# Motor spindle for small CNC milling machines

**Who needs it and why**
- Builders of small CNC milling machines need a spindle with a built-in motor that changes its own tools, so that jobs with many cutters run unattended.

**Performance**
- At least 6.5 kW and 3.5 Nm continuously at 18,000 rpm; speeds up to 22,000 rpm.
- Cutting force up to 450 N sideways at the nose.
- Holders drawn in with at least 4.5 kN, and kept clamped if the air fails.
- Release must work on shop air anywhere from 5 to 6 bar.

**What it fits**
- Split clamp in the machine: 80 mm bore for an h6 barrel, 120 mm long.
- HSK-E32 holders to DIN 69893-5, loaded by an automatic changer.
- Inverter: three-phase, 380 V, 20 A continuous.
- Chilled water at 3 bar through 8 mm hose; dry air through 4 mm hose; M23 plugs for power and signals.
- The control needs speed and angle, motor temperature, and proof that a tool is clamped and that the shaft is free to turn.

**Size and mass**
- At most 460 mm long and 12.5 kg.
- Behind the clamp: body at most 115 mm in diameter; connectors within 90 mm of the axis.

**Environment and service**
- The nose works in chips and cutting fluid.
- The wearing parts of the tool release must be replaceable without opening the bearings.

**Making and cost**
- 300 a year. A premium product: accuracy and life come before price, but cost still counts.
- Built by a precision turning and grinding shop with skilled fitters.
- No budget for dies or moulds. The shop has no gauge for the HSK taper yet.

# The design

**What the brief asks of the structure**

I design for 25,000 rpm, 7.5 kW and 500 N at the nose, which leaves margin on each target. 7,500 W at 18,000 rpm (1,885 rad/s) is 4.0 Nm. The two hard cases are heat inside an 80 mm barrel and the push of a tool release, which must not pass through the bearing balls.

**1. Put the motor inside the clamped barrel**

The motor with its end windings and potting is 141 mm long. Behind a 120 mm clamped barrel it would make the spindle about 430 - 198.5 + 120 + 141 = 492.5 mm long, over the limit. Between the bearings it uses length that the clamp needs anyway. The clamp then wants a clean outside, so water and sealing air run in 2.5 mm drillings within the barrel's wall, which is 6 to 7 mm thick round the motor.

**2. A magnet rotor, because the shaft is hard to cool**

An induction rotor with 3% slip would put some 225 W into the shaft, whose main way out is the bearings. I use four poles of NdFeB arcs.

- The inverter sets the winding: 40 turns a phase give about 370 V between lines at 25,000 rpm (estimate). At 17 A that is √3 × 370 × 17 / 2,618 = 4.2 Nm.
- Six strands of 0.5 mm wire make 1.18 mm², so 17 A is 14.4 A/mm². That needs water close by. The stator is bonded and potted into a stainless sleeve with an 11-turn water helix.
- A glass-fibre band, 0.08 mm tight, holds the magnets. It presses with about 4.5 MPa (0.23% stretch × 45 GPa × 0.75 / 17.25); at 25,000 rpm the magnets pull with 1.8 MPa (7,500 kg/m³ × 0.0022 m × 0.0162 m × 2,618²).

**3. Let the rear bearings follow the shaft**

A shaft 30 K warmer than the barrel grows 0.07 mm over the 203 mm between bearing pairs. A rigidly set preload would be lost. The front pair (35 x 55 x 10) is fixed; the rear pair (25 x 42 x 9) sits in a sliding sleeve pushed by eight springs, 400 N together. The growth changes that by about 12 N.

Ceramic balls and grease suit the speed: 45 mm mean diameter × 25,000 = 1.1 million. With 500 N at the nose the front pair carries 500 × 247 / 203 = 608 N.

**4. Clamp with springs, multiplied by a wedge**

Loss of air must not free the tool, so springs clamp. One coil spring in the space of 18 mm outside and 9.2 mm inside would need 4.4 mm wire, stressed to about 1,500 MPa at 2.4 kN (8 × 2,400 × 13.6 / (π × 4.4³), times 1.56 for the tight curve). I use 64 nested pairs of disc springs: 1.8 kN clamped, 2.4 kN released.

The drawbar pulls a 15 degree cone under six hardened segments, which press on the holder's inner shoulder. The estimated pull-in force is 5.5 to 7 kN, depending on grease.

**5. Two pistons in line for the release**

At full stroke the air works against 2.4 kN of disc springs, 0.46 kN of return springs and about 0.19 kN of seal friction: 3.05 kN. A single piston in a 115 mm body with 11 mm walls has a 93 mm bore and gives 3.4 kN at 5 bar, too little in hand. Two 80 mm pistons give 0.5 × π/4 × (2 × 80² - 32² - 8²) = 4.6 kN at 5 bar and 5.5 kN at 6 bar, in a 102 mm body.

The pistons stand 1.0 mm clear of the empty drawbar and further from a clamped one.

**6. Lead the release push round the balls**

Springs and a stuck holder can push the shaft forward with 5.1 kN. After 0.08 mm a collar on the inner bearing spacer lands on a lip of the outer one. The force goes on through the outer ring to the cover and its four M3 screws, 1.3 kN each or about 250 MPa. They are the most highly stressed screws in the path, and must be tightened above that load.

**7. Keep the nose clean without contact**

The nose nut's 40.5 mm hub runs at 53 m/s, too fast for a rubbing lip. Nut and cover interlock with 0.15 mm gaps, and sealing air blows outward through them. A check valve in the drawbar and a membrane vent hold back the air inside, so little of it crosses the bearings.

**8. Tell the control what is happening**

An analogue sensor reads a taper on the drawbar nut: 0.9 mm gap empty, 1.2 clamped, 2.0 released. A switch reports the pistons home. A toothed wheel gives speed and angle, and a Pt1000 gives winding temperature. Angled M23 receptacles reach 78.5 mm from the axis; straight ones with their plugs would pass 90 mm.

**Materials and making at 300 a year**

- Barrel and connection ring: 17-4PH bought already aged, turned and ground. Bores are open to the ends. The ring is ground to suit its barrel.
- Shaft, cone and drawbar nut: 16MnCr5, turned, case-hardened and ground. The shaft has reliefs at its ground shoulders.
- Segments: S7, turned as a ring, hardened, then split by wire, so all cuts run straight through.
- Cone and segments get a low-friction carbon coating about 2 µm thick as their last step, laid on cooler than the cone was tempered, so that its case stays hard.
- Bearing spacers and sliding sleeve: 100Cr6, hardened and ground.
- Rear housing, release cylinder with its base and cap, pistons and guard: 6061, turned, milled and anodised. They hold about 0.8 litre of metal; steel would add 4 kg and break the mass limit.
- Stator: 0.2 mm sheets, laser cut and bonded, since there is no money for a die.
- Coil springs: wound to size from spring steel wire.
- Bought: bearings, disc springs, seals, sensors, receptacles, fittings and screws.

**Order of assembly**

1. Wind the stator, bond it into the cooling sleeve, pot it, fit the O-rings and push it into the barrel.
2. Shrink on the first balance ring, bond the magnets, press on the band, and shrink on the second ring.
3. Fit the segments, drawbar, disc springs and cone; balance and magnetise the rotor.
4. Add the front bearings and ground spacers, slide the rotor into the barrel, and fit cover and nose nut.
5. Fit the connection ring, sliding sleeve, rear bearings, encoder wheel and lock nut.
6. Add encoder head, guard, leads, rear housing and receptacles.
7. Build and leak-test the release unit on the bench, then bolt it on with three long screws.
8. Run in the grease and trim the balance with set screws.

**Check against the brief**

- Power and torque: 7.5 kW and 4.0 Nm by calculation; winding temperature to be tested.
- Speed: designed for 25,000 rpm; to be proved in the run-in.
- Side force: met for strength. 500 N × 44 mm at the front bearings leaves 18 Nm at the shaft's most stressed section, the 29.6 mm relief ahead of the magnets: about 7 MPa. Tripled for the notch that is 21 MPa, and the steel bears some 400 MPa in reversed bending. Stiffness to be tested.
- Pull-in force: 5.5 kN or more estimated; to be tested with a force gauge.
- Clamped without air: met, by springs.
- Release from 5 bar: met against springs and friction, 4.6 kN to 3.05 kN. Whether the 1.5 kN left over frees a tight holder is to be tested.
- Clamp: met in size, 80 mm across and 198.5 mm of barrel for 120 mm. The h6 isn't in the model yet and must go on the barrel's drawing.
- Inverter: current met, 17 A continuous of 20 A. At 22,000 rpm a cold rotor gives 388 × 22 / 25 = 341 V of the 380 V; the winding's drop under load must be added to that.
- Water: about 1.8 l/min expected at 3 bar, which 600 W of loss would warm by 5 K; flow to be tested.
- Water hoses, plugs and signals: met, with 8 mm push-in elbows, two M23 receptacles and the sensors of part 8.
- Air hoses: met. Sealing and return air have 4 mm push-in elbows, and the same two kinds sit in the release and taper-cleaning ports of the end cap, whose bare G1/8 and M5 threads would not take the hose.
- Length: met, 430 mm from tool face to rear, 439 mm when released empty, of 460 mm. The air elbows on the end cap take 20 mm of this.
- Body and connectors: met, 102 mm diameter of 115 mm and 78.5 mm from the axis of 90 mm.
- Mass: met, 11.2 kg of 12.5 kg.
- HSK fit: to be tested; the shop must buy a gauge before the first batch.
- Chips and fluid: to be tested.
- Service: met; the release unit comes off whole. With the guard off too, disc springs and drawbar draw out to the rear, cone and segments to the front, and the bearings stay closed.
- Accuracy and life: not shown. Runout at the taper must be measured, and the life of bearings and disc springs calculated.
- Cost: not costed; parts and hours at 300 a year must be added up before release.

**Weak spots still open**

- Only the 400 N preload resists a cutter pulling the shaft forward. Above that the spacers would touch while turning, so steep up-cut milling must be limited. The buyer must be asked how hard his cutters pull; more than 400 N needs stronger preload springs.
- A cold rotor gives about 388 V at 25,000 rpm (estimate), so the drive must weaken the field there. Whether the buyer's inverter can do so is to be asked.
- The sliding sleeve has 0.02 mm of play, and about half when warm. Dirt there would upset the preload, so the run-in must show that the sleeve still slides when warm.
- Pull-in force falls as the grease on cone and segments wears off; the user must renew it. A neglected set could let a cutter work loose at speed, so cone and segments have a low-friction hard coating, at some extra cost. Before release a coated set must still pull 4.5 kN on the force gauge with the grease wiped off.

design.py (build123d, millimetres) builds the pieces and their assembly, and ends with product, the parts list, where each made piece names the folder of its shop programs. Its other words: bodies: what moves as one, the first standing still; joins: how the copies of a body hold; joints: a tree, each at 0 in the pose drawn; after: joints that move first; holds_by: the pair that keeps a setting, or hand, or load; stops: copies that meet at the end of a range; followers: pushed along until they touch; springs: their two ends; order: each copy with the way it comes from, and how far; show: about six seconds of the product at work; stands: false if it is held, hung or bolted down; mounted: what a wall, door or bench holds; along: threaded on before the wire is fixed; part_of: the larger machine; in_place: wound, tied or threaded where it sits; yearly: how many are made in a year; spec: the ratings, loads, sizes and flows of such a product; aside: pushed off its place meanwhile; harnesses: wires and cables with their ends, holds and runs, cut to length. Part 1 of 2:

FILE: design.py
"""Milling motor spindle, 80 mm, HSK-E32: 7.5 kW, 25,000 rpm, water cooled, spring clamped, air released.

In each piece z runs from the nose to the rear, x points up, and angles count from the top toward the side plug.
"""
from collections import namedtuple
from math import cos, pi, radians, tan

from build123d import *


EDGE = 0.4  # chamfer on turned edges
SLIP = 0.05  # play of spigots and guides
FLOAT = 0.01  # play of ground sleeves
K5 = 0.006  # interference of bearing seats
UP = (Align.CENTER, Align.CENTER, Align.MIN)
DOWN = (Align.CENTER, Align.CENTER, Align.MAX)
BEYOND = (Align.MIN, Align.CENTER, Align.MIN)

# Contours are (diameter, z) points; grooves (outside) and recesses (inside) are (root diameter, middle, width).
Turned = namedtuple("Turned", "outside inside grooves recesses", defaults=((), ()))
Thread = namedtuple("Thread", "d pitch")
Screw = namedtuple("Screw", "d length head key hole counterbore")
Bearing = namedtuple("Bearing", "bore od width ball balls")
Elbow = namedtuple("Elbow", "thread length hexagon hex_h height knee socket reach tube")
Proximity = namedtuple("Proximity", "z face length")


def steps(*rows, bore=False):
    """Contour from rows of (diameter, end[, front chamfer, rear chamfer]), with its proud corners chamfered."""
    way, start, points = -1 if bore else 1, 0, []
    beside = [-1000 * way, *(row[0] for row in rows), -1000 * way]
    for k, (d, end, *chamfers) in enumerate(rows):
        front, rear = (max(0, min(c, way * (d - other) / 2)) for c, other in zip(chamfers or (EDGE, EDGE), beside[k::2]))
        points += [(d - 2 * way * front, start), (d, start + front), (d, end - rear), (d - 2 * way * rear, end)]
        start = end
    return list(dict.fromkeys((round(d, 3), round(z, 3)) for d, z in points))


def bores(*rows):
    return steps(*rows, bore=True)


def around(count, start=0):
    return [start + k * 360 / count for k in range(count)]


# Stations along the axis, from the tool face
NUT_Z, COVER_Z, BARREL_Z, RING_Z, HOUSING_Z, BASE_Z, CYLINDER_Z, FLARE_Z, CAP_Z, LENGTH = 10.5, 16.5, 23.5, 222, 259, 299, 317, 377, 400, 410
FRONT_BEARING_Z, SHOULDER_Z, JACKET_Z, STACK_Z, SPRINGS_Z = 28, 60, 65, 88, 124
JOINT_Z, WALL_Z, SLIDER_Z, REAR_BEARING_Z, FLOOR_Z, BAR_NUT_Z, SHAFT_END = 226, 229, 230, 238, 257, 266, 284
NOSE_D, NUT_D, BARREL_D, RING_D, HOUSING_D, CAP_D = 32, 51, 80, 98, 100, 102
AXIS_H = CAP_D / 2

# Standard parts
G18, M5, SIDE_THREAD = Thread(9.73, 0.907), Thread(5, 0.8), Thread(10, 1)
NOSE_THREAD, TAIL_THREAD = Thread(35, 1.5), Thread(25, 1.5)  # as for KM 7 and KM 5 lock nuts
CONE_THREAD, BAR_THREAD, ROD_THREAD = Thread(6, 1), Thread(8, 1), Thread(10, 1.5)
PROXIMITY_THREAD, BREATHER_THREAD = Thread(8, 1), Thread(6, 0.75)
COVER_SCREW, FLANGE_SCREW = Screw(3, 10, 5.5, 2.5, 3.4, 6.5), Screw(2.5, 8, 4.5, 2, 2.7, 0)
BARREL_SCREW, HEAD_SCREW, GUARD_SCREW = Screw(3, 30, 5.5, 2.5, 3.4, 6), Screw(3, 16, 5.5, 2.5, 3.4, 0), COVER_SCREW
HOUSING_SCREW, EARTH_SCREW = Screw(4, 40, 7, 3, 4.5, 7.5), Screw(4, 8, 7, 3, 0, 0)
TIE_SCREW, UNIT_SCREW = (Screw(5, length, 8.5, 4, 5.5, 9) for length in (100, 120))  # one shuts the release unit, the other mounts it
FRONT_BEARING, REAR_BEARING = Bearing(35, 55, 10, 5.5, 18), Bearing(25, 42, 9, 4.8, 16)  # 71907 and 71905
O_RINGS = {"Pilot seal": (63, 1.5), "Sleeve seal": (64, 1.5), "Duct seal": (3, 1), "Piston seal": (74, 3), "Cylinder seal": (76, 2),
           "Push rod seal": (15.5, 2), "Hub seal": (31.5, 2), "Shank seal": (8.5, 1.5), "Tail seal": (5.5, 1.5)}  # bore and cord
LOCK_NUT_D, LOCK_NUT_L, ROD_NUT_AF, ROD_NUT_L, NYLON_L, PROBE_T = 38, 12, 16, 8.4, 3, 2.5
WASHER_OD, WASHER_ID, WASHER_T = 7.6, 4.1, 0.9
TAP_DEPTH, UNIT_TAPPED = 10, 18  # blind holes for screws
TRIM_D, TRIM_L = 3, 3  # set screws, chosen and placed to trim the running spindle's balance
KEY, KEY_DEPTH = 6, 6  # hexagon sockets by which drawbar nut and push rod are held

# Hole patterns
WALL_R, COVER_ANGLES = 37, (-15, 90, 165, 270)
BLANK_R, BLANK_ANGLES, BLANK_D, BLANK_L = 33.5, (30, 60), 2.5, 4
PIN_HOLE_R, PIN_HOLE_ANGLES, PIN_HOLE_DEPTH = 20.5, around(4, 15), 5.5
LOCK_STATIONS, LOCK_ANGLE, LOCK_D, LOCK_L = (69, 208), -15, 4, 6
PORT_Z, PORT_SEAT_R, PORT_SEAT_D, PORT_DEPTH = 245, 48, 16, 8.5
WATER_IN, SEAL_AIR, WATER_OUT = PORT_ANGLES = 30, 0, -30
RETURN_Z, RETURN_SEAT_R, RETURN_SEAT_D, RETURN_DEPTH = 271, 49.5, 10, 5.5
SIDE_Z, SIDE_ANGLE, SIDE_R, SIDE_L = 268, 80, 49.7, 8
POWER, POWER_Z, SIGNAL, SIGNAL_Z, FLAT_R = 26, 282, -26, 277.5, 47.5
SOCKETS = (POWER_Z, POWER), (SIGNAL_Z, SIGNAL)
FLANGE, FLANGE_T, FLANGE_PITCH, FLANGE_TAPPED = 26, 2.5, 19.8, 7.5  # M23 receptacle flange
SOCKET_H, SOCKET_D, SOCKET_NECK, SOCKET_BODY, SOCKET_THREAD = 18.5, 25, 22, 24, 23
SOCKET_REACH, FLAT_END = 38, FLANGE / 2 + 0.5
POWER_PINS, SIGNAL_PINS = {5.5: (1, 2, "PE", 4, 5, 6)}, {6: range(1, 12), 3: range(12, 18)}  # M23 inserts, by the radius of each circle
WATER_ELBOW = Elbow(G18, 6, 13, 5, 14.5, 9.5, 13.5, 23.5, 8)
AIR_ELBOW, RETURN_ELBOW = Elbow(G18, 6, 13, 3, 12, 7, 9.5, 18, 4), Elbow(M5, 4, 8, 6, 15.5, 7, 9.5, 18, 4)
IN_SWIVEL, OUT_SWIVEL, CLEANING_SWIVEL = -45, 55, 120  # the last keeps its hose off the release elbow and the screws
DUCT_D, PORT_DRILLED = 2.5, 13  # water and air drillings
BARREL_ANGLES, BOLT_R, HOUSING_ANGLES, TIE_ANGLES, UNIT_ANGLES = around(6, 15), 44.5, around(4, 45), around(6, 30), around(3, 60)
LEAD_R, LEAD_D, PHASE_ANGLE, SENSOR_ANGLE, WINDOW_D = 30, 7, 100, -95, 16  # ways for the leads
EARTH_R, EARTH_ANGLE, HEAD_R, HEAD_ANGLE, HEAD_PITCH, HEAD_W, HEAD_H = 31, 145, 29.5, -135, 15, 22, 10
RETURN_R, RETURN_DRILLED, RETURN_MOUTH_R, RELEASE_R = 41, 10.5, 34, 25
VENT_ANGLE, VENT_D, FILTER_L, FILTER_DRILLED, BREATHER_L, BREATHER_SEAT_R, BREATHER_SEAT_D = 195, 2, 4, 7.5, 6, 46, 15

# Shaft with the HSK-E32 receiver of DIN 69063-5: taper 1:9.98, 23.998 across at 3.2 behind the face.
# A shank of 24.007 stands 0.09 off the face until the clamp draws it in
HSK_GAUGE, HSK_GAUGE_Z, HSK_TAPER, HSK_DEPTH, HSK_CHAMFER = 23.998, 3.2, 9.98, 17, 0.8
HSK_MOUTH, HSK_SMALL = ((round(HSK_GAUGE - (z - HSK_GAUGE_Z) / HSK_TAPER, 3), z) for z in (HSK_CHAMFER, HSK_DEPTH))
THROAT_D, HOOK_D, HOOK_Z, HOOK_W, HOOK_R, WEB_Z, WEB_T, WEB_D = 17, 21, 28, 6.3, 0.6, 48, 4, 6.5
BAR_D, SPRING_BORE, ROTOR_D, WAIST_D, COLLAR_D, RELIEF = 9.2, 18.5, 30, 27.8, 41, 3
SHAFT_AF, SHAFT_FLAT_Z, SHAFT_FLAT_L, FLAT_CUTTER = 26, 230.5, 7, 10
STACK_L, BALANCE_L, MAGNET_D, BAND_D, POLES, MAGNET_ROWS, GLUE = 100, 8, 34.5, 36, 4, 2, 0.1
SHRINK = 0.03  # the balance rings slide on at 135 C
BAND_FIT = 0.08  # the band presses on the magnets with twice what they pull at 25,000 rpm
WHEEL_Z = REAR_BEARING_Z + 2 * REAR_BEARING.width
MODULE, TEETH, WHEEL_HUB, TEETH_END, WHEEL_L, WHEEL_COLLAR, TRIM_ANGLES = 0.5, 80, 1.5, 9.5, 14.5, 37, around(6)
INDEX_L, INDEX_CUTTER, INDEX_R, INDEX_ANGLE = 4, 3, 20.8, 5.5  # the track that keeps one tooth as the reference mark
LOCK_NUT_Z, NOSE_THREAD_Z = WHEEL_Z + WHEEL_L, NUT_Z + 0.5
NOSE_RELIEF_Z, GUIDE_Z = 22, WEB_Z + WEB_T + 0.25  # behind the relief the bearing seat centres the nose nut
FRONT_SEAT, REAR_SEAT, ROTOR_SEAT = FRONT_BEARING.bore + K5, REAR_BEARING.bore + K5, ROTOR_D + SHRINK
SHAFT = Turned(
    steps((NOSE_D, NOSE_THREAD_Z), (NOSE_THREAD.d, NOSE_RELIEF_Z, 1, 0), (FRONT_SEAT, SHOULDER_Z), (COLLAR_D, SHOULDER_Z + 6),
          (MAGNET_D, STACK_Z - BALANCE_L), (ROTOR_SEAT, STACK_Z + STACK_L + BALANCE_L + 1), (WAIST_D, REAR_BEARING_Z, 0, 0.2),
          (REAR_SEAT, LOCK_NUT_Z), (TAIL_THREAD.d, SHAFT_END, 0, 1)),
    [(HSK_MOUTH[0] + 2 * EDGE, 0), HSK_MOUTH, HSK_SMALL, (THROAT_D, HSK_DEPTH), (THROAT_D, WEB_Z), (WEB_D, WEB_Z),
     (WEB_D, GUIDE_Z - 0.75), (BAR_D, GUIDE_Z), (BAR_D, SPRINGS_Z), (SPRING_BORE, SPRINGS_Z), (SPRING_BORE, SHAFT_END)],
    [(NOSE_THREAD.d - 2.3, NOSE_RELIEF_Z, RELIEF), (FRONT_BEARING.bore - 0.4, SHOULDER_Z - 1, 2), (ROTOR_D - 0.4, STACK_Z - BALANCE_L + 1, 2),
     (REAR_BEARING.bore - 0.4, REAR_BEARING_Z + 1, 2), (TAIL_THREAD.d - 2.1, LOCK_NUT_Z, RELIEF)],
    [(HOOK_D, HOOK_Z + HOOK_W / 2, HOOK_W), (23.4, HSK_DEPTH - 1, 2)])
BALANCE_RING = Turned(steps((BAND_D, BALANCE_L)), bores((ROTOR_D, BALANCE_L)))
BAND = Turned(steps((BAND_D, STACK_L, 0, 0)), bores((MAGNET_D - BAND_FIT, STACK_L)))
WHEEL = Turned(steps((30.5, WHEEL_HUB), (MODULE * (TEETH + 2), TEETH_END, 0, 0), (WHEEL_COLLAR, WHEEL_L)), bores((REAR_BEARING.bore + FLOAT, WHEEL_L)))

# Nose: the nut's rim and the cover's ridge interlock as a labyrinth
GAP, RIM_W, RIDGE_W, RIDGE_H, NUT_T, HUB_D = 0.15, 1.8, 1.8, 1.5, 8, 40.5
PINCH = 0.02  # the spacers are ground to suit the measured bearings, so that the cover squeezes the outer rings by this
NUT_L, COVER_T, COVER_L = FRONT_BEARING_Z - NUT_Z, BARREL_Z - COVER_Z, FRONT_BEARING_Z + PINCH - COVER_Z
RIDGE_OD = NUT_D - 2 * (RIM_W + GAP)
RIDGE_ID, RECESS_D, RECESS_DEPTH = RIDGE_OD - 2 * RIDGE_W, NUT_D + 2 * GAP, NUT_Z + NUT_T + GAP - COVER_Z
NOTCH_DEPTH = 3.5
GALLERY, PURGE_D, PURGE_L, PURGE_SLANT, PURGE_ANGLES = 2.5, 1.5, 7, 35, around(4, 45)  # sealing air
PURGE_Z, PURGE_GROOVE_Z, NUT_RELIEF_Z = COVER_T + 1.4, RECESS_DEPTH + 2.5, NOSE_RELIEF_Z - NUT_Z
NOSE_NUT = Turned(steps((NUT_D, NUT_T, 0.8, 0.2), (HUB_D, NUT_L)), bores((NOSE_THREAD.d, NUT_RELIEF_Z, 0, 0), (FRONT_SEAT + FLOAT, NUT_L)),
                  recesses=[(NOSE_THREAD.d + 0.6, NUT_RELIEF_Z, RELIEF)])
COVER = Turned(steps((BARREL_D, COVER_T, 0.8, 0.2), (FRONT_BEARING.od - SLIP, COVER_L)),
               bores((RECESS_D, RECESS_DEPTH - RIDGE_H, 0.2, 0), (RIDGE_ID, RECESS_DEPTH, 0, 0), (HUB_D + 2 * GAP, COVER_L - 0.8, EDGE, 0), (49, COVER_L, 0, 0)),
               recesses=[(HUB_D + 4, PURGE_GROOVE_Z, 2)])
SPACER_L = SHOULDER_Z - FRONT_BEARING_Z - 2 * FRONT_BEARING.width
# At a tool release the shaft gives way until the inner spacer's collar lands on the outer one's lip, which spares the balls
LANDING_Z, LANDING_GAP = SPACER_L / 2, 0.08
INNER_SPACER = Turned(steps((COLLAR_D, LANDING_Z), (47, SPACER_L, 0.2, 3)), bores((FRONT_SEAT + FLOAT, SPACER_L)))
OUTER_SPACER = Turned(steps((FRONT_BEARING.od - 0.2, SPACER_L)), bores((42.5, LANDING_Z - LANDING_GAP, 1.5, 0.2), (48, SPACER_L)))

# Barrel, cooling sleeve and stator
BARREL_L = JOINT_Z - BARREL_Z
JACKET_D, JACKET_L, CHANNEL_D, CHANNEL_W, CHANNEL_LEAD, HEADER_W = 67, 147, 64.4, 7.5, 10, 8
HELIX_Z, HELIX_TURNS, SCALLOP_D, SCALLOP_W, SCALLOP_R = 18.5, 11, 40, 4, 16.5
INLET_Z, OUTLET_Z = JACKET_Z + HELIX_Z, JACKET_Z + HELIX_Z + HELIX_TURNS * CHANNEL_LEAD
PILOT_D, PILOT_L = JACKET_D - 1, 15.5  # smaller at the front, so that its seals pass the scallops
PILOT_SEALS, JACKET_SEALS, LOCK_R, LOCK_SEAT_D = (8.5, 12), (135, 138), 32, 4.2
MOUTH_D, RAMP_L, SEAL_EDGE = JACKET_D + 0.8, 1.5, 0.1  # the seals pass the screw hole untouched, and ramps squeeze them
PILOT_END, MOUTH_Z = JACKET_Z + PILOT_L - BARREL_Z, LOCK_STATIONS[1] - LOCK_D / 2 - BARREL_Z
STATOR_D, STATOR_BORE, SLOTS, SLOT_ID, SLOT_OD, TOOTH_W, SLOT_MOUTH = 62, 37, 12, 38.6, 52, 4, 2
COIL_L, COIL_OD, TAIL_R, TAIL_D, LUG_T = 18, 58, 25, 9, 0.8  # end windings, their leads and the earth lug
COIL_END_Z, STOP_D, POTTING_L = STACK_Z + STACK_L + COIL_L, STATOR_D - 2, COIL_L + PROBE_T
BARREL = Turned(steps((BARREL_D, BARREL_L, 0.2, SEAL_EDGE)),
                bores((FRONT_BEARING.od, SHOULDER_Z - BARREL_Z, GALLERY, 0), (50, JACKET_Z - BARREL_Z), (PILOT_D, PILOT_END - RAMP_L, 0, 0))
                + [(JACKET_D, PILOT_END), (JACKET_D, MOUTH_Z - RAMP_L), (MOUTH_D, MOUTH_Z), (MOUTH_D, BARREL_L - SEAL_EDGE), (MOUTH_D + 2 * SEAL_EDGE, BARREL_L)],
                recesses=[(FRONT_BEARING.od + 0.4, SHOULDER_Z - BARREL_Z - 1, 2)])
FEED_R, FEED_Z = (FRONT_BEARING.od + GALLERY) / 2, GALLERY / 2  # the air leaves square to the mouth's chamfer
FEED_L = (WALL_R - FEED_R) / cos(pi / 4)
DUCT_DEPTHS = {WATER_IN: JOINT_Z - INLET_Z + 2, WATER_OUT: JOINT_Z - OUTLET_Z + 2, SEAL_AIR: BARREL_L - 7.5}
JACKET = Turned(steps((PILOT_D - SLIP, PILOT_L), (JACKET_D - SLIP, JACKET_L, 0.5, EDGE)),
                bores((STOP_D, STACK_Z - JACKET_Z, EDGE, 0), (STATOR_D, JACKET_L)),
                [(d - 2.4, z, 2) for d, seals in ((PILOT_D, PILOT_SEALS), (JACKET_D, JACKET_SEALS)) for z in seals]
                + [(CHANNEL_D - 0.2, z - JACKET_Z, HEADER_W) for z in (INLET_Z, OUTLET_Z)],
                [(STATOR_D + 0.4, STACK_Z - JACKET_Z + 1, 2)])

# Connection ring, floating rear bearing seat and rear housing
HOUSING_FRONT_Z = FLOOR_Z + 0.2  # its spigot stands clear of the ring's floor
RING_L, HOUSING_L = HOUSING_Z - RING_Z, BASE_Z - HOUSING_FRONT_Z
SLIDER_D, CLEAR_D, REGISTER_D, HOUSING_BORE = 50, 30, 82, 74
SLIDER_PLAY = 0.02  # ground to suit its ring, so that it still floats when the bearings have warmed it
RING_SEAT = BARREL_D + 0.005  # ground to suit its barrel
POCKET_R, POCKET_D, POCKET_DEPTH, POCKET_ANGLES = 20, 5.5, 6.5, around(8)
PRELOAD_OD, PRELOAD_WIRE, PRELOAD_L = 5, 0.9, SLIDER_Z - WALL_Z + POCKET_DEPTH  # 400 N set the rear tandem pair against the front one
PIN_D, PIN_L, PIN_ANGLE, PIN_POCKET_D = 3, 10, 22.5, 3.8
RING = Turned(steps((RING_D, RING_L, 1.5, EDGE)),
              bores((RING_SEAT, JOINT_Z - RING_Z), (CLEAR_D, WALL_Z - RING_Z), (SLIDER_D, FLOOR_Z - RING_Z), (REGISTER_D, RING_L)),
              recesses=[(BARREL_D + 0.4, JOINT_Z - RING_Z - 0.5, 1)])
DUCT_SEAL_D, DUCT_SEAL_DEPTH = 5, 0.8
SLIDER = Turned(steps((SLIDER_D - SLIDER_PLAY, WHEEL_Z - SLIDER_Z)),
                bores((CLEAR_D + 2, REAR_BEARING_Z - SLIDER_Z), (REAR_BEARING.od, WHEEL_Z - SLIDER_Z)),
                recesses=[(REAR_BEARING.od + 0.4, REAR_BEARING_Z - SLIDER_Z + 0.75, 1.5)])
HOUSING = Turned(steps((REGISTER_D - SLIP, HOUSING_Z - HOUSING_FRONT_Z), (HOUSING_D, HOUSING_L, 1, 0.2)), bores((HOUSING_BORE, HOUSING_L)))
BARREL_SCREW_Z, HOUSING_SCREW_Z, TIE_SCREW_Z = 250, 294, 404  # under the heads

# Guard: it keeps the leads off all that turns, and carries the sensors of the tool clamp
GUARD_D, GUARD_L, GUARD_FLANGE, GUARD_T, GUARD_FLAT_R, GUARD_R, GUARD_ANGLES, SIGHT_D = 46, 54.5, 68, 3, 23.5, 29.5, around(3, 60), 6
DRAW_SENSOR, HOME_SWITCH, PROXIMITY_ANGLE = Proximity(290.5, 9.7, 22), Proximity(305, 8.75, 16), -140
GUARD = Turned(steps((GUARD_FLANGE, GUARD_T, EDGE, 0), (GUARD_D, GUARD_L)), bores((43, SHAFT_END + 1 - FLOOR_Z), (28, GUARD_L)))

# Clamping set, greased, drawn with no tool in it: the cone rests on the shaft's web. A tool stops it 1.8 short and is pulled in with 5.5 to 7 kN
CONE_Z, CONE_D, CONE_CHAMFER, CONE_BORE, CONE_AF, CONE_FLAT_L, CONE_TURN = -1.9, 15, 1.2, 4, 13, 4, 30
NECK_D, CONE_TAPPED, JET_D, JET_Z, DRAW_STROKE, CLEARANCE = 10, 17, 2, 20, 6.5, 1
BAR_Z, BAR_NUT_L, BAR_TAIL, JAM_L, VALVE_L = 39, 34, 14, 6, 7
DISC_OD, DISC_ID, DISC_PAIR, DISC_PAIRS = 18, 9.2, 2, 64  # 1.8 kN clamped, 2.4 kN released
BAR_LAND, DISC_PLAY = 71, 0.2  # behind its guide land the bar leaves the discs the play of DIN 2093
CONE_L, BAR_L, BAR_TRAVEL = WEB_Z - CONE_Z, BAR_NUT_Z + BAR_TAIL - BAR_Z, DRAW_STROKE + 0.5
BAR_STEM = WEB_Z + WEB_T + BAR_TRAVEL - BAR_Z
CONE = Turned([(CONE_D - 2 * CONE_CHAMFER, 0), (CONE_D, CONE_CHAMFER), (CONE_D, 6.1), (12.8, 10.2), (NECK_D, 12.6),
               (NECK_D, CONE_L - EDGE), (NECK_D - 2 * EDGE, CONE_L)],
              bores((CONE_BORE, CONE_L, 0.6, 0)))  # a wedge of 15 degrees clamps, a ramp of 30 spreads
DRAWBAR = Turned(steps((CONE_THREAD.d, BAR_STEM, 0.6, 0), (BAR_D - SLIP, BAR_LAND, EDGE, 0), (DISC_ID - DISC_PLAY, BAR_L - BAR_TAIL, 0, 0),
                       (BAR_THREAD.d, BAR_L, 0, 0.6)),
                 bores((DUCT_D, BAR_L, 0, 0)), [(BAR_THREAD.d - 1.4, BAR_L - BAR_TAIL + 1, 2)])
BAR_NUT_D, BAR_NUT_TAPPED = SPRING_BORE - SLIP, BAR_TAIL + VALVE_L + 2
TARGET_D, TARGET_L = 14.5, 12  # the sensor's gap to this taper is 0.9 with no tool, 1.2 clamped and 2 released
BAR_NUT = Turned(steps((BAR_NUT_D, BAR_NUT_L - TARGET_L, EDGE, 0)) + [(TARGET_D, BAR_NUT_L)], bores((KEY, BAR_NUT_L, 0, 0)))
SEGMENTS, SEGMENT_W, PIVOT_R, SPREAD, COLLAPSE = 6, 4.9, 10.4, 1.4, 5.2  # with no tool the claws spread further than they clamp
SEGMENT = Turned([(17.6, 4.5), (19.2, 6), (19.2, 8.5), (18.7, 9), (16.4, 9.67), (16.4, HOOK_Z), (2 * PIVOT_R, HOOK_Z), (19.8, 34)],
                 [(13.87, 4.5), (12.8, 6.5), (12.8, 9), (10.2, 27.5), (10.2, 28.5), (16.6, 34)])  # as it lies on the shank's 30 degree shoulder
PUSHER_END, PUSHER_D, PUSHER_L, FINGER_L, FINGER_BORE, PUSHER_SPRING_OD, PUSHER_WIRE = 38, 16.8, 11.3, 6, 13, 16.6, 1.3
PUSHER = Turned([(14.8, FINGER_L), (PUSHER_D, FINGER_L + 1.75), (PUSHER_D, PUSHER_L)],
                [(d, FINGER_L + z) for d, z in bores((NECK_D + SLIP, PUSHER_L - FINGER_L))])

# Release cylinder: two pistons in tandem give 5.5 kN at 6 bar
BORE_D, PISTON_T, PISTON_PLAY, PISTON_HUB_D, BOSS_L, PARTITION_T = 80, 16, 0.3, 32, 1.5, 16.5
PUSH_D, SHANK_D, ROD_TAIL_D, BASE_SPIGOT, BASE_REGISTER, NUT_WELL, TRANSFER_R, TRANSFER_D = 16, 11, 8, 6, 2, 14, 11.5, 4
STROKE, ROD_Z, ROD_L = DRAW_STROKE + CLEARANCE, BAR_NUT_Z + BAR_NUT_L + CLEARANCE, 101
ROD_NOSE_D, ROD_NOSE_L = 12, 6  # the step behind the nose covers the switch once the pistons have left home
HOME_OD, HOME_WIRE, HOME_R, HOME_ANGLES, HOME_POCKET_D, HOME_POCKET_DEPTH = 16, 1.6, 28.5, around(6), 16.5, 13.5  # return springs
SPIGOT_D = BORE_D - 2 * SLIP  # with room for the bore's hard coat
PISTON_Z = CYLINDER_Z + BASE_SPIGOT + STROKE
HUB_Z, HUB_L = PISTON_Z + PISTON_T, BOSS_L + PARTITION_T + STROKE + 0.5
PARTITION_Z, STOP_Z = HUB_Z + BOSS_L, HUB_Z + HUB_L + PISTON_T
HOME_Z, HOME_END = PARTITION_Z + PARTITION_T - HOME_POCKET_DEPTH, HUB_Z + HUB_L
BASE_FRONT_Z, CYLINDER_L, CAP_L = BASE_Z - BASE_REGISTER, CAP_Z - CYLINDER_Z, LENGTH - STOP_Z
BASE_L, ROD_NUT_Z = CYLINDER_Z + BASE_SPIGOT - BASE_FRONT_Z, STOP_Z - NUT_WELL
BAND_ROOT, BAND_AT, BAND_W, PISTON_SEAL_AT = 77, 4, 4, 11
BASE_SEAL_Z, PUSH_SEAL_Z, ROD_SEAL_Z, HUB_SEAL_Z, CAP_SEAL_Z, TAIL_SEAL_Z = 320, 318, 338, 356, 396, 399.5
VENT_Z, BREATHER_Z, TAIL_BORE_L = PARTITION_Z + PARTITION_T + 1.5, 290, 14.5
BASE = Turned(steps((HOUSING_BORE - SLIP, BASE_REGISTER), (HOUSING_D, BASE_L - BASE_SPIGOT, 0.2, 0.2), (SPIGOT_D, BASE_L)),
              bores((66, FLOOR_Z + GUARD_L + 0.5 - BASE_FRONT_Z), (PUSH_D, BASE_L)),
              [(BORE_D - 3.2, BASE_SEAL_Z - BASE_FRONT_Z, 2.7)], [(PUSH_D + 3.3, PUSH_SEAL_Z - BASE_FRONT_Z, 2.7)])
RETURN_DUCT = Vector(RETURN_R, 0, BASE_REGISTER), Vector(RETURN_MOUTH_R, 0, BASE_L)
CYLINDER = Turned([(HOUSING_D - 0.4, 0), (HOUSING_D, 0.2), (HOUSING_D, FLARE_Z - CYLINDER_Z), (CAP_D, FLARE_Z - CYLINDER_Z + 10),
                   (CAP_D, CYLINDER_L - EDGE), (CAP_D - 2 * EDGE, CYLINDER_L)],
                  bores((BORE_D, PARTITION_Z - CYLINDER_Z, 0.8, 0), (PISTON_HUB_D, PARTITION_Z + PARTITION_T - CYLINDER_Z), (BORE_D, CYLINDER_L, 0, 0.8)),
                  recesses=[(PISTON_HUB_D + 3.2, HUB_SEAL_Z - CYLINDER_Z, 2.7)])
PISTON_GROOVES = [(BAND_ROOT, BAND_AT, BAND_W), (BORE_D - 5.2, PISTON_SEAL_AT, 3.6)]
FRONT_PISTON = Turned(steps((BORE_D - PISTON_PLAY, PISTON_T)), bores((SHANK_D, PISTON_T)), PISTON_GROOVES)
REAR_PISTON = Turned(steps((18, BOSS_L), (PISTON_HUB_D - 0.2, HUB_L, 1, 0), (BORE_D - PISTON_PLAY, HUB_L + PISTON_T)),
                     bores((SHANK_D, ROD_NUT_Z - HUB_Z), (29, HUB_L + PISTON_T)), [(d, HUB_L + z, w) for d, z, w in PISTON_GROOVES])
ROD = Turned(steps((ROD_NOSE_D, ROD_NOSE_L), (PUSH_D - 0.1, PISTON_Z - ROD_Z, 0.6, EDGE), (SHANK_D - SLIP, ROD_NUT_Z - ROD_Z - 2, 0, 0.5),
                   (ROD_THREAD.d, STOP_Z - ROD_Z, 0, 1.5), (ROD_TAIL_D - 0.1, ROD_L)), bores((KEY, KEY_DEPTH + 2, 0, 0), (DUCT_D, ROD_L, 0, 0)),
             [(SHANK_D - 2.4, ROD_SEAL_Z - ROD_Z, 2), (ROD_THREAD.d - 2.3, ROD_NUT_Z - ROD_Z - 2, RELIEF), (ROD_TAIL_D - 2.5, TAIL_SEAL_Z - ROD_Z, 2)])
CAP = Turned(steps((SPIGOT_D, CAP_Z - STOP_Z), (CAP_D, CAP_L, EDGE, 0.8)),
             bores((68, 1), (ROD_TAIL_D, TAIL_BORE_L), (M5.d, CAP_L, 0, 0)), [(BORE_D - 3.2, CAP_SEAL_Z - STOP_Z, 2.7)])


def polar(z, angle=0, r=0):
    return Rot(0, 0, angle) * Pos(r, 0, z)


def radial(z, angle, r):
    """A place on the round whose z points outward and whose x points to the rear."""
    return polar(z, angle, r) * Rot(0, 90, 180)


def circle_of(z, angles, r):
    return Locations(*[polar(z, angle, r) for angle in angles])


def section(piece):
    """Sketches the half section of a turned piece."""
    Polygon(*[(d / 2, z) for d, z in piece.outside + piece.inside[::-1]], align=None)
    for grooves, side in ((piece.grooves, Align.MIN), (piece.recesses, Align.MAX)):
        for d, z, width in grooves:
            with Locations((d / 2, z)):
                Rectangle(d / 2, width, align=(side, Align.CENTER), mode=Mode.SUBTRACT)


def turned(piece):
    with BuildPart() as part:
        with BuildSketch(Plane.XZ):
            section(piece)
        revolve(axis=Axis.Z)
    return part.part


def drill(d, depth, align=DOWN):
    Cylinder(d / 2, depth, align=align, mode=Mode.SUBTRACT)


def annulus(od, bore):
    Circle(od / 2)
    Circle(bore / 2, mode=Mode.SUBTRACT)


def tube(od, bore, length):
    with BuildPart() as part:
        with BuildSketch():
            annulus(od, bore)
        extrude(amount=length)
    return part.part


def make_barrel():
    with BuildPart() as barrel:
        add(turned(BARREL))
        with circle_of(0, COVER_ANGLES, WALL_R):
            drill(COVER_SCREW.d, TAP_DEPTH, UP)
        with circle_of(BARREL_L, BARREL_ANGLES, WALL_R):
            drill(BARREL_SCREW.d, TAP_DEPTH)
        for angle, depth in DUCT_DEPTHS.items():
            with Locations(polar(BARREL_L, angle, WALL_R)):
                drill(DUCT_D, depth)
        with Locations(polar(INLET_Z - BARREL_Z, WATER_IN, SCALLOP_R), polar(OUTLET_Z - BARREL_Z, WATER_OUT, SCALLOP_R)):
            drill(SCALLOP_D, SCALLOP_W, Align.CENTER)  # scallops open the water ducts to the bore
        with Locations(polar(FEED_Z, SEAL_AIR, FEED_R) * Rot(0, 45, 0)):
            drill(PURGE_D, 2 * FEED_L, Align.CENTER)
        with Locations(*[radial(z - BARREL_Z, LOCK_ANGLE, BARREL_D / 2) for z in LOCK_STATIONS]):
            drill(LOCK_D, BARREL_D / 2 - LOCK_R)
    return barrel.part


def make_front_cover():
    with BuildPart() as cover:
        add(turned(COVER))
        with BuildSketch(Plane.XY.offset(RECESS_DEPTH)):  # labyrinth groove
            annulus(RECESS_D, RIDGE_OD)
        extrude(amount=-RIDGE_H, mode=Mode.SUBTRACT)
        with BuildSketch():  # rim notches
            with circle_of(0, COVER_ANGLES, WALL_R + 2):
                SlotCenterToCenter(4, COVER_SCREW.counterbore)
        extrude(amount=NOTCH_DEPTH, mode=Mode.SUBTRACT)
        with circle_of(COVER_T, COVER_ANGLES, WALL_R):
            drill(COVER_SCREW.hole, COVER_T)
        with circle_of(COVER_T, BLANK_ANGLES, BLANK_R):
            drill(BLANK_D, COVER_T)
        with Locations(*[radial(PURGE_Z, angle, FRONT_BEARING.od / 2) * Rot(0, PURGE_SLANT, 0) for angle in PURGE_ANGLES]):
            drill(PURGE_D, 2 * PURGE_L, Align.CENTER)
    return cover.part


def make_nose_nut():
    with BuildPart() as nut:
        add(turned(NOSE_NUT))
        with BuildSketch(Plane.XY.offset(NUT_T)):  # labyrinth groove
            annulus(RIDGE_OD + 2 * GAP, RIDGE_ID - 2 * GAP)
        extrude(amount=-RIDGE_H, mode=Mode.SUBTRACT)
        with circle_of(0, PIN_HOLE_ANGLES, PIN_HOLE_R):  # tapped for the nut's driver and for trim screws
            drill(TRIM_D, PIN_HOLE_DEPTH, UP)
    return nut.part


def make_shaft():
    with BuildPart() as shaft:
        add(turned(SHAFT))
        chamfer(shaft.edges().filter_by(GeomType.CIRCLE).sort_by_distance((0, 0, HOOK_Z))[0], EDGE)  # clears the roots of the gripper's hooks
        with BuildSketch(Plane.YZ):  # spanner flats hold it while the nose nut is tightened
            with Locations((0, SHAFT_FLAT_Z)), GridLocations(SHAFT_AF + FLAT_CUTTER, 0, 2, 1):
                SlotCenterToCenter(SHAFT_FLAT_L, FLAT_CUTTER, rotation=90)
        extrude(amount=ROTOR_D, both=True, mode=Mode.SUBTRACT)
    return shaft.part


def make_inner_spacer():
    return turned(INNER_SPACER)


def make_outer_spacer():
    return turned(OUTER_SPACER)


def make_balance_ring():
    return turned(BALANCE_RING)


def make_magnet():
    with BuildPart() as magnet:
        with BuildSketch(Plane.XZ):
            with Locations(((ROTOR_D + GLUE) / 2, 0)):
                Rectangle((MAGNET_D - ROTOR_D - GLUE) / 2, STACK_L / MAGNET_ROWS, align=Align.MIN)
        revolve(axis=Axis.Z, revolution_arc=360 / POLES - 0.2)  # four close into a ring, and so place each other
    return magnet.part


def make_rotor_band():
    return turned(BAND)


def make_cooling_sleeve():
    with BuildPart() as channel:  # one turn of the helix
        with BuildLine():
            Helix(CHANNEL_LEAD, CHANNEL_LEAD, CHANNEL_D / 2)
        with BuildSketch(Plane.XZ):
            with Locations((CHANNEL_D / 2, 0)):
                Rectangle(JACKET_D - CHANNEL_D, CHANNEL_W, align=(Align.MIN, Align.CENTER))
        sweep(is_frenet=True)
    with BuildPart() as sleeve:
        add(turned(JACKET))
        for turn in range(HELIX_TURNS):
            with Locations((0, 0, HELIX_Z + turn * CHANNEL_LEAD)):
                add(channel.part, mode=Mode.SUBTRACT)
        with Locations(*[radial(z - JACKET_Z, LOCK_ANGLE, LOCK_R) for z in LOCK_STATIONS]):
            drill(LOCK_SEAT_D, 2, UP)
    return sleeve.part


def stator_slots():
    with BuildSketch() as slots:
        annulus(SLOT_OD, SLOT_ID)
        with PolarLocations(0, SLOTS, 180 / SLOTS):
            Rectangle(STATOR_D, TOOTH_W, align=(Align.MIN, Align.CENTER), mode=Mode.SUBTRACT)
    return slots.sketch


def make_stator_stack():
    slots = stator_slots()
    with BuildPart() as stack:
        with BuildSketch():
            annulus(STATOR_D - SLIP, STATOR_BORE)
            add(slots, mode=Mode.SUBTRACT)
            with PolarLocations(STATOR_BORE / 2, SLOTS):
                Rectangle(3, SLOT_MOUTH, mode=Mode.SUBTRACT)
        extrude(amount=STACK_L)
    return stack.part


def make_winding():
    slots, coil = stator_slots(), tube(COIL_OD, SLOT_ID, COIL_L)
    with BuildPart() as winding:  # three phases in star, with their slot liners
        extrude(slots, amount=STACK_L)
        with Locations((0, 0, -COIL_L), (0, 0, STACK_L)):
            add(coil)
        ends = winding.edges().group_by(Axis.Z)
        fillet(ends[0] + ends[-1], 2)
    return winding.part


def make_potting():
    front, rear = (tube(d, STATOR_BORE, POTTING_L) for d in (STOP_D, STATOR_D))
    winding, sensor = make_winding(), make_temperature_sensor()
    with BuildPart() as potting:  # poured round a mandrel; it leads the end windings' heat to the cooling sleeve
        with BuildSketch():
            with PolarLocations(STATOR_BORE / 2, SLOTS):
                Rectangle(3, SLOT_MOUTH)
            Circle(STATOR_BORE / 2, mode=Mode.SUBTRACT)
        extrude(amount=STACK_L)
        add([Pos(Z=-POTTING_L) * front, Pos(Z=STACK_L) * rear])
        add([winding, polar(STACK_L + COIL_L, SENSOR_ANGLE, TAIL_R) * sensor], mode=Mode.SUBTRACT)
        with Locations(polar(STACK_L + COIL_L, PHASE_ANGLE, TAIL_R)):
            drill(TAIL_D, PROBE_T, UP)  # the phase leads leave here
    return potting.part


def make_connection_ring():
    joint, floor = JOINT_Z - RING_Z, FLOOR_Z - RING_Z
    with BuildPart() as ring:
        add(turned(RING))
        with Locations(*[radial(PORT_Z - RING_Z, angle, PORT_SEAT_R) for angle in PORT_ANGLES]):  # G1/8 ports
            drill(PORT_SEAT_D, 2, UP)
            drill(G18.d, PORT_DEPTH)
            drill(round(G18.d - G18.pitch, 1), PORT_DRILLED)
        with circle_of(joint, PORT_ANGLES, WALL_R):
            drill(DUCT_D, PORT_Z - JOINT_Z, UP)
            drill(DUCT_SEAL_D, DUCT_SEAL_DEPTH, UP)
        with circle_of(BARREL_SCREW_Z - RING_Z, BARREL_ANGLES, WALL_R):
            drill(BARREL_SCREW.hole, RING_L)
            drill(BARREL_SCREW.counterbore, RING_L, UP)
        with circle_of(floor, (PHASE_ANGLE, SENSOR_ANGLE), LEAD_R):
            drill(LEAD_D, RING_L)
        with circle_of(RING_L, HOUSING_ANGLES, BOLT_R):
            drill(HOUSING_SCREW.d, TAP_DEPTH)
        with Locations(polar(floor, EARTH_ANGLE, EARTH_R)):
            drill(EARTH_SCREW.d, TAP_DEPTH)
        with Locations(polar(floor, HEAD_ANGLE, HEAD_R)), GridLocations(0, HEAD_PITCH, 1, 2):
            drill(HEAD_SCREW.d, TAP_DEPTH)
        with circle_of(floor, GUARD_ANGLES, GUARD_R):
            drill(GUARD_SCREW.d, TAP_DEPTH)
        with Locations(polar(joint, PIN_ANGLE, POCKET_R)):
            drill(PIN_D, PIN_L, UP)
    return ring.part


def make_sliding_sleeve():
    with BuildPart() as sleeve:
        add(turned(SLIDER))
        with circle_of(0, POCKET_ANGLES, POCKET_R):
            drill(POCKET_D, POCKET_DEPTH, UP)
        with Locations(polar(0, PIN_ANGLE, POCKET_R)):
            drill(PIN_POCKET_D, POCKET_DEPTH, UP)
    return sleeve.part


def make_preload_spring():
    return tube(PRELOAD_OD, PRELOAD_OD - 2 * PRELOAD_WIRE, PRELOAD_L)


def make_encoder_wheel():
    half, slope = pi * MODULE / 4, tan(radians(20))
    flank = [(x, half + x * slope) for x in (-1.25 * MODULE, 1.25 * MODULE)]
    with BuildPart() as wheel:
        add(turned(WHEEL))
        with BuildSketch(Plane.XY.offset(WHEEL_HUB)):
            with PolarLocations(MODULE * TEETH / 2, TEETH, 180 / TEETH):
                Polygon(*[(x, -y) for x, y in flank], *flank[::-1], align=None)
        extrude(amount=WHEEL_L, mode=Mode.SUBTRACT)
        with BuildSketch(Plane.XY.offset(TEETH_END)):
            with BuildLine(mode=Mode.PRIVATE):
                track = CenterArc((0, 0), INDEX_R, INDEX_ANGLE, 360 - 2 * INDEX_ANGLE)
            SlotArc(track, INDEX_CUTTER)
        extrude(amount=-INDEX_L, mode=Mode.SUBTRACT)
        with Locations(*[radial(SIDE_Z - WHEEL_Z, angle, WHEEL_COLLAR / 2) for angle in TRIM_ANGLES]):
            drill(TRIM_D, TAP_DEPTH)
    return wheel.part


def make_guard():
    with BuildPart() as guard:
        add(turned(GUARD))
        with circle_of(0, around(len(GUARD_ANGLES)), GUARD_FLAT_R):  # flats leave three feet of the flange
            Box(GUARD_FLANGE, GUARD_FLANGE, GUARD_T, align=BEYOND, mode=Mode.SUBTRACT)
        with circle_of(0, GUARD_ANGLES, GUARD_R):
            drill(GUARD_SCREW.hole, GUARD_T, UP)
        with Locations(polar(0, HEAD_ANGLE)):  # window for the encoder head
            Box(GUARD_FLANGE, HEAD_W + 1, HEAD_H + 1, align=BEYOND, mode=Mode.SUBTRACT)
        with Locations(radial(SIDE_Z - FLOOR_Z, SIDE_ANGLE, GUARD_D / 2)):
            drill(SIGHT_D, GUARD_D / 2)
        with Locations(*[radial(size.z - FLOOR_Z, PROXIMITY_ANGLE, GUARD_D / 2) for size in (DRAW_SENSOR, HOME_SWITCH)]):
            drill(PROXIMITY_THREAD.d, GUARD_D / 2)
    return guard.part


def make_drawbar():
    return turned(DRAWBAR)


def make_drawbar_nut():
    with BuildPart() as nut:
        add(turned(BAR_NUT))
        drill(BAR_THREAD.d, BAR_NUT_TAPPED, UP)
        drill(BAR_THREAD.d - BAR_THREAD.pitch, BAR_NUT_TAPPED + 3, UP)
        with BuildSketch(Plane.XY.offset(BAR_NUT_L)):
            RegularPolygon((KEY + SLIP) / 2, 6, major_radius=False)
        extrude(amount=-KEY_DEPTH, mode=Mode.SUBTRACT)
    return nut.part


def make_clamping_cone():
    with BuildPart() as cone:
        add(turned(CONE))
        with Locations((0, 0, CONE_L)):
            drill(CONE_THREAD.d, CONE_TAPPED)
            drill(CONE_THREAD.d - CONE_THREAD.pitch, CONE_TAPPED + 3)
        with circle_of(0, around(2), CONE_AF / 2):  # spanner flats hold it while a key tightens the lock screw through its bore
            Box(CONE_D, CONE_D, CONE_FLAT_L, align=BEYOND, mode=Mode.SUBTRACT)
        with Locations(radial(JET_Z, 0, NECK_D / 2)):  # jets blow between the segments on to the taper
            drill(JET_D, NECK_D)
    return cone.part


def make_gripper_segment():
    with BuildPart() as segment:  # its origin lies on the axis, in the tool face
        with BuildSketch(Plane.XZ) as half:
            section(SEGMENT)
            fillet(half.vertices().sort_by_distance((THROAT_D / 2, HOOK_Z))[0], HOOK_R)
        revolve(axis=Axis.Z)
        Box(HOOK_D, SEGMENT_W, WEB_Z, align=(Align.MIN, Align.CENTER, Align.MIN), mode=Mode.INTERSECT)
    return segment.part


def make_gripper_spacer():
    with BuildPart() as spacer:  # wedges under the segments' tails, which keeps them hooked and tips the claws inward
        add(turned(PUSHER))
        with BuildSketch():  # fingers keep the segments evenly spaced
            annulus(PUSHER_D, FINGER_BORE)
            with PolarLocations(0, SEGMENTS // 2):
                Rectangle(HOOK_D, SEGMENT_W + 2 * SLIP, mode=Mode.SUBTRACT)
        extrude(amount=PUSHER_L)
    return spacer.part


def make_gripper_spring():
    return tube(PUSHER_SPRING_OD, PUSHER_SPRING_OD - 2 * PUSHER_WIRE, WEB_Z - PUSHER_END)


def make_rear_housing():
    wall = (HOUSING_D - HOUSING_BORE) / 2
    with BuildPart() as housing:
        add(turned(HOUSING))
        with circle_of(HOUSING_SCREW_Z - HOUSING_FRONT_Z, HOUSING_ANGLES, BOLT_R):
            drill(HOUSING_SCREW.hole, HOUSING_L)
            drill(HOUSING_SCREW.counterbore, HOUSING_L, UP)
        with circle_of(HOUSING_L, UNIT_ANGLES, BOLT_R):
            drill(UNIT_SCREW.d, UNIT_TAPPED)
        with Locations(*[radial(z + FLAT_END - HOUSING_FRONT_Z, angle, FLAT_R) for z, angle in SOCKETS]):
            Box(HOUSING_L, 2 * FLANGE, wall, align=(Align.MAX, Align.CENTER, Align.MIN), mode=Mode.SUBTRACT)
        with Locations(*[radial(z - HOUSING_FRONT_Z, angle, FLAT_R) for z, angle in SOCKETS]):
            drill(WINDOW_D, wall)
            with GridLocations(FLANGE_PITCH, FLANGE_PITCH, 2, 2):
                drill(FLANGE_SCREW.d, FLANGE_TAPPED)
        with Locations(radial(RETURN_Z - HOUSING_FRONT_Z, 0, RETURN_SEAT_R)):  # M5 port for the return air
            drill(RETURN_SEAT_D, 2, UP)
            drill(M5.d, RETURN_DEPTH)
            drill(M5.d - M5.pitch, RETURN_DRILLED)
        with Locations(polar(HOUSING_L, 0, RETURN_R)):
            drill(DUCT_D, BASE_Z - RETURN_Z)
            drill(DUCT_SEAL_D, DUCT_SEAL_DEPTH)
        with Locations(radial(SIDE_Z - HOUSING_FRONT_Z, SIDE_ANGLE, HOUSING_D / 2)):  # way in to the encoder wheel's trim screws
            drill(SIDE_THREAD.d, wall + 1)
        with Locations(radial(BREATHER_Z - HOUSING_FRONT_Z, VENT_ANGLE, BREATHER_SEAT_R)):
            drill(BREATHER_SEAT_D, wall, UP)
            drill(BREATHER_THREAD.d, wall)
    return housing.part


def make_cylinder_base():
    entry, mouth = RETURN_DUCT
    with BuildPart() as base:
        add(turned(BASE))
        with circle_of(BASE_L, UNIT_ANGLES, BOLT_R):
            drill(UNIT_SCREW.hole, BASE_L)
        with circle_of(BASE_L, TIE_ANGLES, BOLT_R):
            drill(TIE_SCREW.d, BASE_L)
        with Locations(Plane((entry + mouth) / 2, z_dir=mouth - entry)):
            drill(DUCT_D, BASE_L + 1, Align.CENTER)
    return base.part


def make_cylinder():
    with BuildPart() as cylinder:
        add(turned(CYLINDER))
        with circle_of(CYLINDER_L, TIE_ANGLES + UNIT_ANGLES, BOLT_R):
            drill(TIE_SCREW.hole, CYLINDER_L)
        with circle_of(HOME_Z - CYLINDER_Z, HOME_ANGLES, HOME_R):
            drill(HOME_POCKET_D, HOME_POCKET_DEPTH, UP)
        with Locations(radial(VENT_Z - CYLINDER_Z, VENT_ANGLE, HOUSING_D / 2)):  # vents the idle chamber
            drill(M5.d, FILTER_DRILLED)
            drill(VENT_D, (HOUSING_D - BORE_D) / 2 + 1)
    return cylinder.part


def make_return_spring():
    return tube(HOME_OD, HOME_OD - 2 * HOME_WIRE, HOME_END - HOME_Z)


def make_front_piston():
    return turned(FRONT_PISTON)


def make_rear_piston():
    with BuildPart() as piston:
        add(turned(REAR_PISTON))
        with circle_of(0, around(2), TRANSFER_R):  # release air to the front piston
            drill(TRANSFER_D, HUB_L + PISTON_T, UP)
    return piston.part


def make_push_rod():
    with BuildPart() as rod:  # its bore leads the taper cleaning air to the drawbar, once the sensor reports the release
        add(turned(ROD))
        with BuildSketch():
            RegularPolygon((KEY + SLIP) / 2, 6, major_radius=False)
        extrude(amount=KEY_DEPTH, mode=Mode.SUBTRACT)
    return rod.part


def make_end_cap():
    with BuildPart() as cap:
        add(turned(CAP))
        with circle_of(TIE_SCREW_Z - STOP_Z, TIE_ANGLES + UNIT_ANGLES, BOLT_R):
            drill(TIE_SCREW.hole, CAP_L)
            drill(TIE_SCREW.counterbore, CAP_L, UP)
        with Locations(polar(CAP_L, 0, RELEASE_R)):  # G1/8 port for the release air
            drill(G18.d, CAP_L)
    return cap.part


# Bought parts


def make_screw(size):
    with BuildPart() as screw:
        Cylinder(size.head / 2, size.d, align=UP)
        Cylinder(size.d / 2, size.length, align=DOWN)
        ends = screw.edges().group_by(Axis.Z)
        chamfer(ends[0] + ends[-1], size.d / 10)
        with BuildSketch(Plane.XY.offset(size.d)):
            RegularPolygon(size.key / 2, 6, major_radius=False)
        extrude(amount=-0.55 * size.d, mode=Mode.SUBTRACT)
    return screw.part


def make_set_screw(d, length, vented=False):
    with BuildPart() as screw:
        Cylinder(d / 2, length, align=DOWN)
        chamfer(screw.edges().group_by(Axis.Z)[0], 0.12 * d)
        with BuildSketch():
            RegularPolygon(d / 4, 6, major_radius=False)
        extrude(amount=-length if vented else -0.4 * d, mode=Mode.SUBTRACT)
    return screw.part


def slit_ring(od, bore, length, slit):
    with BuildPart() as ring:
        with BuildSketch():
            annulus(od, bore)
            Rectangle(od, slit, align=(Align.MIN, Align.CENTER), mode=Mode.SUBTRACT)
        extrude(amount=length)
    return ring.part


def make_spring_pin():
    return slit_ring(PIN_D, 0.6 * PIN_D, PIN_L, 0.3)


def make_lock_washer():
    return slit_ring(WASHER_OD, WASHER_ID, WASHER_T, 0.3)


def make_outer_ring(size):
    mean = (size.bore + size.od) / 2
    seal = tube(mean + size.ball, mean - 0.6 * size.ball + 2 * GAP, 0.5)
    with BuildPart() as ring:  # the high shoulder is at z = 0
        add(turned(Turned(steps((size.od, size.width, 0.6, 0.6)),
                          bores((mean + 0.4 * size.ball, size.width / 2, 0, 0), (mean + 0.94 * size.ball, size.width, 0, 0)))))
        with Locations((0, 0, size.width / 2)):
            Torus(mean / 2, 0.52 * size.ball, mode=Mode.SUBTRACT)
        with Locations((0, 0, 0.2), (0, 0, size.width - 0.7)):
            add(seal)
    return ring.part


def make_inner_ring(size):
    mean = (size.bore + size.od) / 2
    cage = tube(mean + 0.24 * size.ball, mean - 0.24 * size.ball, size.width - 2)
    with BuildPart() as ring:
        add(turned(Turned(steps((mean - 0.6 * size.ball, size.width, 0, 0)), bores((size.bore, size.width)))))
        with Locations((0, 0, 1)):
            add(cage)
        with Locations((0, 0, size.width / 2)), PolarLocations(mean / 2, size.balls):
            Sphere(size.ball / 2)
    return ring.part

def make_lock_nut():
    with BuildPart() as nut:
        add(turned(Turned(steps((LOCK_NUT_D, LOCK_NUT_L, 2.5, 0)), bores((TAIL_THREAD.d, LOCK_NUT_L, 0, 0)))))
        with PolarLocations(LOCK_NUT_D / 2, 3, 60):  # spanner slots
            Box(4, 5, LOCK_NUT_L, align=UP, mode=Mode.SUBTRACT)
        with Locations(*[radial(7, angle, LOCK_NUT_D / 2) for angle in around(3)]):  # locking screws
            drill(6, 1)
            drill(3, 2)
    return nut.part


def make_rod_nut():
    with BuildPart() as nut:
        with BuildSketch():
            RegularPolygon(ROD_NUT_AF / 2, 6, major_radius=False)
        extrude(amount=ROD_NUT_L)
        add(turned(Turned(steps((ROD_NUT_AF + 2.6, ROD_NUT_L, 1.1, 1.1)), bores((ROD_THREAD.d, ROD_NUT_L, 0, 0)))), mode=Mode.INTERSECT)
        with BuildSketch(Plane.XY.offset(ROD_NUT_L)):  # collar with the nylon insert
            annulus(ROD_NUT_AF - 1, ROD_THREAD.d)
        extrude(amount=NYLON_L)
    return nut.part


def make_o_ring(name):
    bore, cord = O_RINGS[name]
    with BuildPart() as ring:
        Torus((bore + cord) / 2, cord / 2)
    return ring.part


def make_guide_band():
    return slit_ring(BORE_D - SLIP, BAND_ROOT, BAND_W, 2)


def make_disc_springs():
    pitch = (BAR_NUT_Z - SPRINGS_Z) / DISC_PAIRS
    rise, rim, eye = pitch - DISC_PAIR, DISC_OD / 2, DISC_ID / 2
    with BuildPart() as column:
        with BuildSketch(Plane.XZ):
            with Locations(*[(0, k * pitch) for k in range(1, DISC_PAIRS, 2)]):
                half = [(rim, rise), (rim, pitch), (rim - EDGE, pitch), (eye, DISC_PAIR)]
                Polygon((eye + EDGE, 0), *half, *[(r, -z) for r, z in half[::-1]], align=None)
        revolve(axis=Axis.Z)
    return column.part


def make_elbow(size):
    with BuildPart() as elbow:
        with BuildSketch():
            RegularPolygon(size.hexagon / 2, 6, major_radius=False)
        extrude(amount=size.hex_h)
        chamfer(elbow.edges().group_by(Axis.Z)[-1], EDGE)
        Cylinder(size.thread.d / 2, size.length, align=DOWN)
        Cylinder(size.knee / 2, size.height, align=UP)
        with Locations(Location((0, 0, size.height), (0, 90, 0))):
            Sphere(size.knee / 2 + 0.2)
            add(turned(Turned(steps((size.knee - 0.2, size.reach / 3, 0, 0), (size.socket, size.reach - 2, 2, EDGE),
                                    (size.tube + 2, size.reach - 1), (size.socket - 0.5, size.reach, 0, EDGE)), [(0, 0), (0, size.reach)])))
            drill(0.6 * size.tube, size.reach, UP)
            with Locations((0, 0, size.reach)):
                drill(size.tube, size.reach - size.knee / 2)
        with Locations((0, 0, size.height + 1)):
            drill(0.7 * size.tube, 2 * size.height)
    return elbow.part


def make_breather():
    with BuildPart() as breather:
        with BuildSketch():
            RegularPolygon(5, 6, major_radius=False)
        extrude(amount=3.5)
        Cylinder(BREATHER_THREAD.d / 2, BREATHER_L, align=DOWN)
        drill(VENT_D, 2 * BREATHER_L, Align.CENTER)
    return breather.part


def make_receptacle_flange():
    with BuildPart() as flange:
        with BuildSketch():
            RectangleRounded(FLANGE, FLANGE, 2)
            with GridLocations(FLANGE_PITCH, FLANGE_PITCH, 2, 2):
                Circle(FLANGE_SCREW.hole / 2, mode=Mode.SUBTRACT)
        extrude(amount=FLANGE_T)
        Cylinder(WINDOW_D / 2, SOCKET_H / 2, align=UP)
    return flange.part
